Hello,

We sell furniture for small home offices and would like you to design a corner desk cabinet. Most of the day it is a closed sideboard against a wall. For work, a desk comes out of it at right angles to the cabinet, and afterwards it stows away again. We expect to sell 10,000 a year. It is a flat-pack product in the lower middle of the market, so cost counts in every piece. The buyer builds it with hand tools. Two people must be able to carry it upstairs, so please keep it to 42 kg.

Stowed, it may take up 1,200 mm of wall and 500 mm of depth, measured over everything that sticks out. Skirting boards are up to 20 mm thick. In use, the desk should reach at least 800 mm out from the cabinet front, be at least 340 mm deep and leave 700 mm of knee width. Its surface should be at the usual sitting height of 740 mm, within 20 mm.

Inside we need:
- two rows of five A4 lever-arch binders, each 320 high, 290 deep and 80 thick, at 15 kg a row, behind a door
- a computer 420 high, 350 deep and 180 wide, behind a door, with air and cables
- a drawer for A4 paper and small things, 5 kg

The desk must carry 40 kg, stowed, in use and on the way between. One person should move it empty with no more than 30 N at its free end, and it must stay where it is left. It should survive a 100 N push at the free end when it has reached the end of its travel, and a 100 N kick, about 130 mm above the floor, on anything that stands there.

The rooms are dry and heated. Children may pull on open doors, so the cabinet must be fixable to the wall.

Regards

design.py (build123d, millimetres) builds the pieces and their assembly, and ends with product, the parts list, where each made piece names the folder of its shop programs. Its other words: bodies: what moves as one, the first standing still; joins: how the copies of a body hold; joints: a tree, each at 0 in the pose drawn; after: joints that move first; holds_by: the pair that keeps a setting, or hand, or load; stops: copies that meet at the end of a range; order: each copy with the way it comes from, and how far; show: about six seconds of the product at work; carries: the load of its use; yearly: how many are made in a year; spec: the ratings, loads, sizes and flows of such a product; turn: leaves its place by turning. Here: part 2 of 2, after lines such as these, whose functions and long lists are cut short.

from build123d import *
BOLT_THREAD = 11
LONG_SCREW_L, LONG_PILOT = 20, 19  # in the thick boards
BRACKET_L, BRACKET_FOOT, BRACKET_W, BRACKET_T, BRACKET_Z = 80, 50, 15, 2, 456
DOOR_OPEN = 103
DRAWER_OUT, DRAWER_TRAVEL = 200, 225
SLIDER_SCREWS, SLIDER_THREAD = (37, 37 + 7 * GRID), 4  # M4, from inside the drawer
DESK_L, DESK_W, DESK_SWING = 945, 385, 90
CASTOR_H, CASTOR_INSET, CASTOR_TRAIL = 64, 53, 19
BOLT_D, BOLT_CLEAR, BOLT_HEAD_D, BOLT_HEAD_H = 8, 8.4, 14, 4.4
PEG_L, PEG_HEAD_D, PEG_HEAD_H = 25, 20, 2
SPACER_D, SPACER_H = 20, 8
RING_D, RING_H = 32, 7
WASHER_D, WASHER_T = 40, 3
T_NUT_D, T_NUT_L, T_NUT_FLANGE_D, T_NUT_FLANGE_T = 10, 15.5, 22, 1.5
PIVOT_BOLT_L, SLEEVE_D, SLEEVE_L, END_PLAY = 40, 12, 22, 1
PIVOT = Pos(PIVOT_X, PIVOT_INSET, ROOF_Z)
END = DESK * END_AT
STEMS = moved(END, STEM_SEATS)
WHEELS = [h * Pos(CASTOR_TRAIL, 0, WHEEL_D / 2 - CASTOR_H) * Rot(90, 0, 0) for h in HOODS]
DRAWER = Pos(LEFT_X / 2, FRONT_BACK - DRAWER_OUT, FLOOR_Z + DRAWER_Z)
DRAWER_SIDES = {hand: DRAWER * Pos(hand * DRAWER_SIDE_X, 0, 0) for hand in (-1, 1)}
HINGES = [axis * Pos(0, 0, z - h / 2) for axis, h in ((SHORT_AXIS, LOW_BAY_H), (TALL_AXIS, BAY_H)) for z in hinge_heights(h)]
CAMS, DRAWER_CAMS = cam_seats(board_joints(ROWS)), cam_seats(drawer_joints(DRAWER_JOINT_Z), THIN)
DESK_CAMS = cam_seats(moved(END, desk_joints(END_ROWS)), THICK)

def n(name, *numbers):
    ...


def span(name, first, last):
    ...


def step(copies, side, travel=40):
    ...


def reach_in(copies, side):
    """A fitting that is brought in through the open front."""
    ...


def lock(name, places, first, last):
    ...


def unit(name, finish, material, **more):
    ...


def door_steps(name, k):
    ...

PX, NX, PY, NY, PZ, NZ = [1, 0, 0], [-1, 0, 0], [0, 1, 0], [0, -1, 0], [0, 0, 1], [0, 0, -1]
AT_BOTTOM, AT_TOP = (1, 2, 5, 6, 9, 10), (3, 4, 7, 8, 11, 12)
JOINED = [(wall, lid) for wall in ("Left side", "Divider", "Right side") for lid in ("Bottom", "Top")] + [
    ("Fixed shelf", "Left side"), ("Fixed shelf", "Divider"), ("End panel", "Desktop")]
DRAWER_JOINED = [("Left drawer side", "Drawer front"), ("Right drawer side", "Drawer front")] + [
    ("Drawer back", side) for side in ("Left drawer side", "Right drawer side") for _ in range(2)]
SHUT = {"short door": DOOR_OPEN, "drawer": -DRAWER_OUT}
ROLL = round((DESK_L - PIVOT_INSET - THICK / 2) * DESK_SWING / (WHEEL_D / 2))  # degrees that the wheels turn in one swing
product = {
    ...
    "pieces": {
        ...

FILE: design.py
        "Desk cam": unit("connector cam 15 for 25 mm board", "zinc", "zinc"),
        "Cam bolt": unit(f"connector bolt 34 with 6.3 x {BOLT_THREAD} thread", "zinc steel", "steel",
                         threads=[{"male": True, "d": 6.3, "pitch": -2, "from": [0, 0, 0], "to": [0, 0, -BOLT_THREAD]}]),
        "Dowel": unit("fluted dowel 8 x 30", "beech", "beech"),

        "Drawer dowel": unit("fluted dowel 6 x 25", "beech", "beech"),
        "Washer": unit(f"fender washer {BOLT_CLEAR} x {WASHER_D} x {WASHER_T}", "zinc steel", "steel"),
        "Pivot bolt": {"bought": f"ISO7380 M8x{PIVOT_BOLT_L}"},
        "Pivot sleeve": unit(f"spacer sleeve {BOLT_CLEAR} x {SLEEVE_D} x {SLEEVE_L}", "zinc steel", "steel"),
        "Stop peg": unit(f"furniture connector bolt M8 x {PEG_L}, flat head {PEG_HEAD_D} x {PEG_HEAD_H}, hex socket", "zinc steel", "steel",
                         threads=[{"male": True, "d": BOLT_D, "pitch": 1.25, "from": [0, 0, 0], "to": [0, 0, -PEG_L]}]),
        "Spacer": unit(f"spacer sleeve {BOLT_CLEAR} x {SPACER_D} x {SPACER_H}", "zinc steel", "steel"),
        "Stop ring": unit(f"rubber washer {SPACER_D} x {RING_D} x {RING_H}, EPDM 70 Shore A", "grey rubber", "rubber EPDM"),
        "T nut": unit("pronged T-nut M8 x 17", "zinc steel", "steel",
                      threads=[{"male": False, "d": BOLT_D, "pitch": 1.25, "from": [0, 0, -T_NUT_FLANGE_T], "to": [0, 0, T_NUT_L]}]),
        "Wall bracket": unit(f"angle bracket {BRACKET_L} x {BRACKET_FOOT} x {BRACKET_W} x {BRACKET_T}", "zinc steel", "steel"),
        "Shelf pin": unit("shelf pin 5 x 16 with collar and ribbed shank", "zinc steel", "steel"),
        "Buffer": {"bought": "FOOT 8x2"},
        **{name: {"bought": "WOOD 3.5x15"} for name in ("Cup screw", "Arm screw", "Rail screw")},
        **{name: {"bought": f"WOOD 4x{LONG_SCREW_L}"} for name in ("Swivel screw", "Pad screw", "Angle screw", "Castor screw")},
        "Glide screw": {"bought": "WOOD 4x15"},
        "Slider screw": {"bought": "ISO7045 M4x12"},
        **{name: {"bought": "TAPPING 3.5x13"} for name in ("Stop screw", "Bracket screw")},
        "Knob screw": {"bought": "ISO7045 M4x25"},
    },
    "bodies": {
        "cabinet": ["Bottom-1"],
        "desk": ["Desktop-1", "End panel-1", "Swivel plate-1", "T nut-2", "Pivot sleeve-1", "Pivot bolt-1", "Washer-1", *span("Swivel screw", 1, 4),
                 *n("Slide pad", 1, 2), "Pad felt-1", *span("Pad screw", 1, 6), *n("Desk angle", 1, 2), *span("Angle screw", 1, 16),
                 *span("Desk cam", 1, 3), *span("Cam bolt", 19, 21), *n("Dowel", 17, 18), *n("Castor stem", 1, 2), *span("Castor screw", 1, 8)],
        "short door": ["Short door-1", "Knob-1", "Knob screw-1", *n("Hinge cup", 1, 2), *span("Cup screw", 1, 4)],
        "tall door": ["Tall door-1", "Knob-2", "Knob screw-2", *n("Hinge cup", 3, 4), *span("Cup screw", 5, 8)],
        "drawer": ["Drawer front-1", "Left drawer side-1", "Right drawer side-1", "Drawer back-1", "Drawer bottom-1", "Knob-3", "Knob screw-3",
                   *n("Runner slider", 1, 2), *span("Slider screw", 1, 4), *n("Drawer cam", 1, 2), *n("Cam bolt", 17, 18), *span("Drawer dowel", 1, 6)],
        **{f"castor {k}": n("Castor hood", k) for k in (1, 2)},
        **{f"wheels {k}": n("Castor wheels", k) for k in (1, 2)},
    },
    "joins": [
        *[[f"Dowel-{k + 1}", f"{board}-1", "press"] for k in range(18) for board in JOINED[k // 2]],
        *[[f"Drawer dowel-{k + 1}", f"{board}-1", "glue"] for k in range(6) for board in DRAWER_JOINED[k]],
        *[[f"Shelf pin-{k}", "Divider-1" if k < 3 else "Right side-1", "press"] for k in range(1, 5)],
        *[["Shelf-1", f"Shelf pin-{k}", "rests"] for k in range(1, 5)],
        *[[f"Buffer-{k}", f"Door stop-{k}", "glue"] for k in (1, 2)],
        ["T nut-1", "Top-1", "press"], ["T nut-2", "Desktop-1", "press"],  # driven in by their four prongs
        ["Stop peg-1", "T nut-1", "glue"],  # thread lock
        ["Peg cap-1", "Stop peg-1", "press"], ["Pad felt-1", "Slide pad-2", "glue"],
    ],
    "joints": [
        {"name": "swing", "type": "hinge", "on": "cabinet", "moves": "desk", "at": PIVOT.position, "axis": PZ, "range": [-DESK_SWING, 0], "after": SHUT,
         "holds_by": ["Castor hood-1", "Castor wheels-1"]},  # both castors' brakes hold it, by their grip on the floor
        # The hinges' springs hold the doors shut, and their links turn about a moving centre; a fixed axis here
        {"name": "short door", "type": "hinge", "on": "cabinet", "moves": "short door", "at": HINGES[0].position, "axis": PZ,
         "range": [0, DOOR_OPEN], "holds_by": ["Hinge cup-1", "Hinge arm-1"]},
        {"name": "tall door", "type": "hinge", "on": "cabinet", "moves": "tall door", "at": HINGES[2].position, "axis": NZ,
         "range": [0, DOOR_OPEN], "holds_by": ["Hinge cup-3", "Hinge arm-3"]},
        {"name": "drawer", "type": "slide", "on": "cabinet", "moves": "drawer", "at": DRAWER.position, "axis": NY,
         "range": [-DRAWER_OUT, DRAWER_TRAVEL - DRAWER_OUT], "holds_by": ["Runner slider-1", "Runner rail-1"]},
        # The castors swivel all round, but beside the parked cabinet only away from it
        *[{"name": f"swivel {k}", "type": "hinge", "on": "desk", "moves": f"castor {k}", "at": STEMS[k - 1].position, "axis": PZ} for k in (1, 2)],
        *[{"name": f"wheels {k}", "type": "hinge", "on": f"castor {k}", "moves": f"wheels {k}", "at": WHEELS[k - 1].position, "axis": PY,
           "holds_by": [f"Castor hood-{k}", f"Castor wheels-{k}"]} for k in (1, 2)],
    ],
    "stops": [
        *[{"joint": "swing", "at": a, "between": [f"Slide pad-{k}", "Stop ring-1"]} for k, a in ((1, -DESK_SWING), (2, 0))],
        *[{"joint": "drawer", "at": a, "between": ["Runner slider-1", "Runner rail-1"]} for a in (-DRAWER_OUT, DRAWER_TRAVEL - DRAWER_OUT)],
        {"joint": "short door", "at": 0, "between": ["Hinge cup-1", "Hinge arm-1"]},
        {"joint": "tall door", "at": 0, "between": ["Hinge cup-3", "Hinge arm-3"]},
        {"joint": "short door", "at": DOOR_OPEN, "between": ["Short door-1", "Buffer-1"]},
        {"joint": "tall door", "at": DOOR_OPEN, "between": ["Tall door-1", "Buffer-2"]},
    ],
    "order": [
        {"group": "left side", "steps": [
            {"put": ["Left side-1"]}, step(n("Cam bolt", 13, 14) + n("Dowel", 13, 14), PX),
            step(["Runner rail-1", "Runner slider-1"], PX), step(span("Rail screw", 1, 3), PX)]},
        {"group": "divider", "steps": [
            {"put": ["Divider-1"]}, step(n("Cam bolt", 15, 16) + n("Dowel", 15, 16) + ["Door stop-1", "Wall bracket-1"], NX),
            step(["Runner rail-2", "Runner slider-2"], NX), step(span("Rail screw", 4, 6) + n("Stop screw", 1, 2) + n("Bracket screw", 1, 2), NX),
            step(["Door stop-2"], PX), step(n("Stop screw", 3, 4), PX), step(n("Buffer", 1, 2), NY)]},
        {"group": "left bay", "steps": [
            {"put": ["Fixed shelf-1"]}, step(["@left side"], NX), step(["@divider"], PX), *lock("Cam", CAMS, 13, 16)]},

        {"group": "top", "steps": [
            {"put": ["Top-1"]}, step(n("Cam bolt", *AT_TOP) + n("Dowel", *AT_TOP) + ["T nut-1"], NZ), step(["Pivot bush-1", "Spacer-1"], PZ),
            step(["Stop ring-1"], PZ), step(["Washer-2"], PZ), step(["Stop peg-1"], PZ), step(["Peg cap-1"], PZ)]},
        {"group": "drawer front", "steps": [
            {"put": ["Drawer front-1"]}, step(["Knob-3"], NY), step(["Knob screw-3", *n("Cam bolt", 17, 18), *n("Drawer dowel", 1, 2)], PY)]},
        {"group": "drawer", "steps": [
            {"put": ["Drawer back-1"]}, step(n("Drawer dowel", 3, 4), NX), step(n("Drawer dowel", 5, 6), PX),
            step(["Left drawer side-1"], NX), step(["Right drawer side-1"], PX), step(["Drawer bottom-1"], NY, 310),
            step(["@drawer front"], NY), *lock("Drawer cam", DRAWER_CAMS, 1, 2)]},
        {"group": "short door", "steps": door_steps("Short door-1", 1)},
        {"group": "tall door", "steps": door_steps("Tall door-1", 2)},
        {"group": "desk", "steps": [
            {"put": ["Desktop-1"]}, step(["T nut-2"], NZ), step(["Swivel plate-1", *n("Slide pad", 1, 2)], NZ), step(["Pad felt-1"], NZ),
            step(span("Swivel screw", 1, 4) + span("Pad screw", 1, 6) + span("Cam bolt", 19, 21) + n("Dowel", 17, 18), NZ, 60),
            step(["End panel-1"], NZ), *lock("Desk cam", DESK_CAMS, 1, 3),
            step(n("Desk angle", 1, 2), NZ), step(span("Angle screw", 1, 8), NZ), step(span("Angle screw", 9, 16), PY),
            *[step([f"Castor {part}-{k}" for part in ("stem", "hood", "wheels")], NZ, 60) for k in (1, 2)], step(span("Castor screw", 1, 8), PY)]},
        {"put": ["Bottom-1"]},
        step(span("Glide", 1, 6), NZ), step(span("Glide screw", 1, 6), NZ),
        step(n("Cam bolt", *AT_BOTTOM) + n("Dowel", *AT_BOTTOM), PZ),
        step(["@left bay"], PZ), step(["Right side-1"], PZ),
        step(["Back-1", "Upper back-1"], PZ, 700), step(["@top"], PZ),
        *lock("Cam", CAMS, 1, 12),
        {**step(["@desk"], PZ, 60), "turn": {"at": PIVOT.position, "axis": PZ, "angle": -30}},  # set down part way round, clear of the peg
        reach_in(["Pivot sleeve-1"], NZ), reach_in(["Washer-1"], NZ), reach_in(["Pivot bolt-1"], NZ),
        step(["@drawer"], NY, 320),

        *[{"put": n("Slider screw", k), "path": [[-40 * hand, 0, 0], [0, SLIDER_SCREWS[0] - y + 20, 0], [0, 0, 200]]}
          for k, (hand, y) in enumerate([(hand, y) for hand in DRAWER_SIDES for y in SLIDER_SCREWS], 1)],
        reach_in(n("Shelf pin", 1, 2), PX), reach_in(n("Shelf pin", 3, 4), NX),
        {"put": ["Shelf-1"], "path": [[0, 0, 10], [0, -400, 0]]},
        step(["@short door"], NY, 100), step(span("Arm screw", 1, 4), PX),
        step(["@tall door"], NY, 100), reach_in(span("Arm screw", 5, 8), NX),
    ],
    "show": [
        {"move": {**SHUT, "tall door": DOOR_OPEN}, "seconds": 1.4},
        {"move": {"swing": -DESK_SWING, "wheels 1": -ROLL, "wheels 2": -ROLL}, "seconds": 1.8},
        {"move": {"swing": 6 - DESK_SWING, "swivel 1": -180, "swivel 2": -180}, "seconds": 0.4},
        {"move": {"swing": 0, "wheels 1": -2 * ROLL, "wheels 2": -2 * ROLL}, "seconds": 1.8},
        {"move": {"short door": 0, "tall door": 0, "drawer": 0}, "seconds": 1.2},
    ],
    "carries": [{"on": ["Desktop-1"], "newtons": 400}, {"on": ["Shelf-1"], "newtons": 150}, {"on": ["Drawer bottom-1"], "newtons": 50}],
    "spec": {
        "size": [None, None, 753],
        "grams": 41500,
        "loads": [{"joint": "swing", "newtons": 100},
                  {"on": "End panel-1", "newtons": 100, "way": PY, "at": (END * Pos(0, DESK_W / 2, CASTOR_H)).position}]},
}
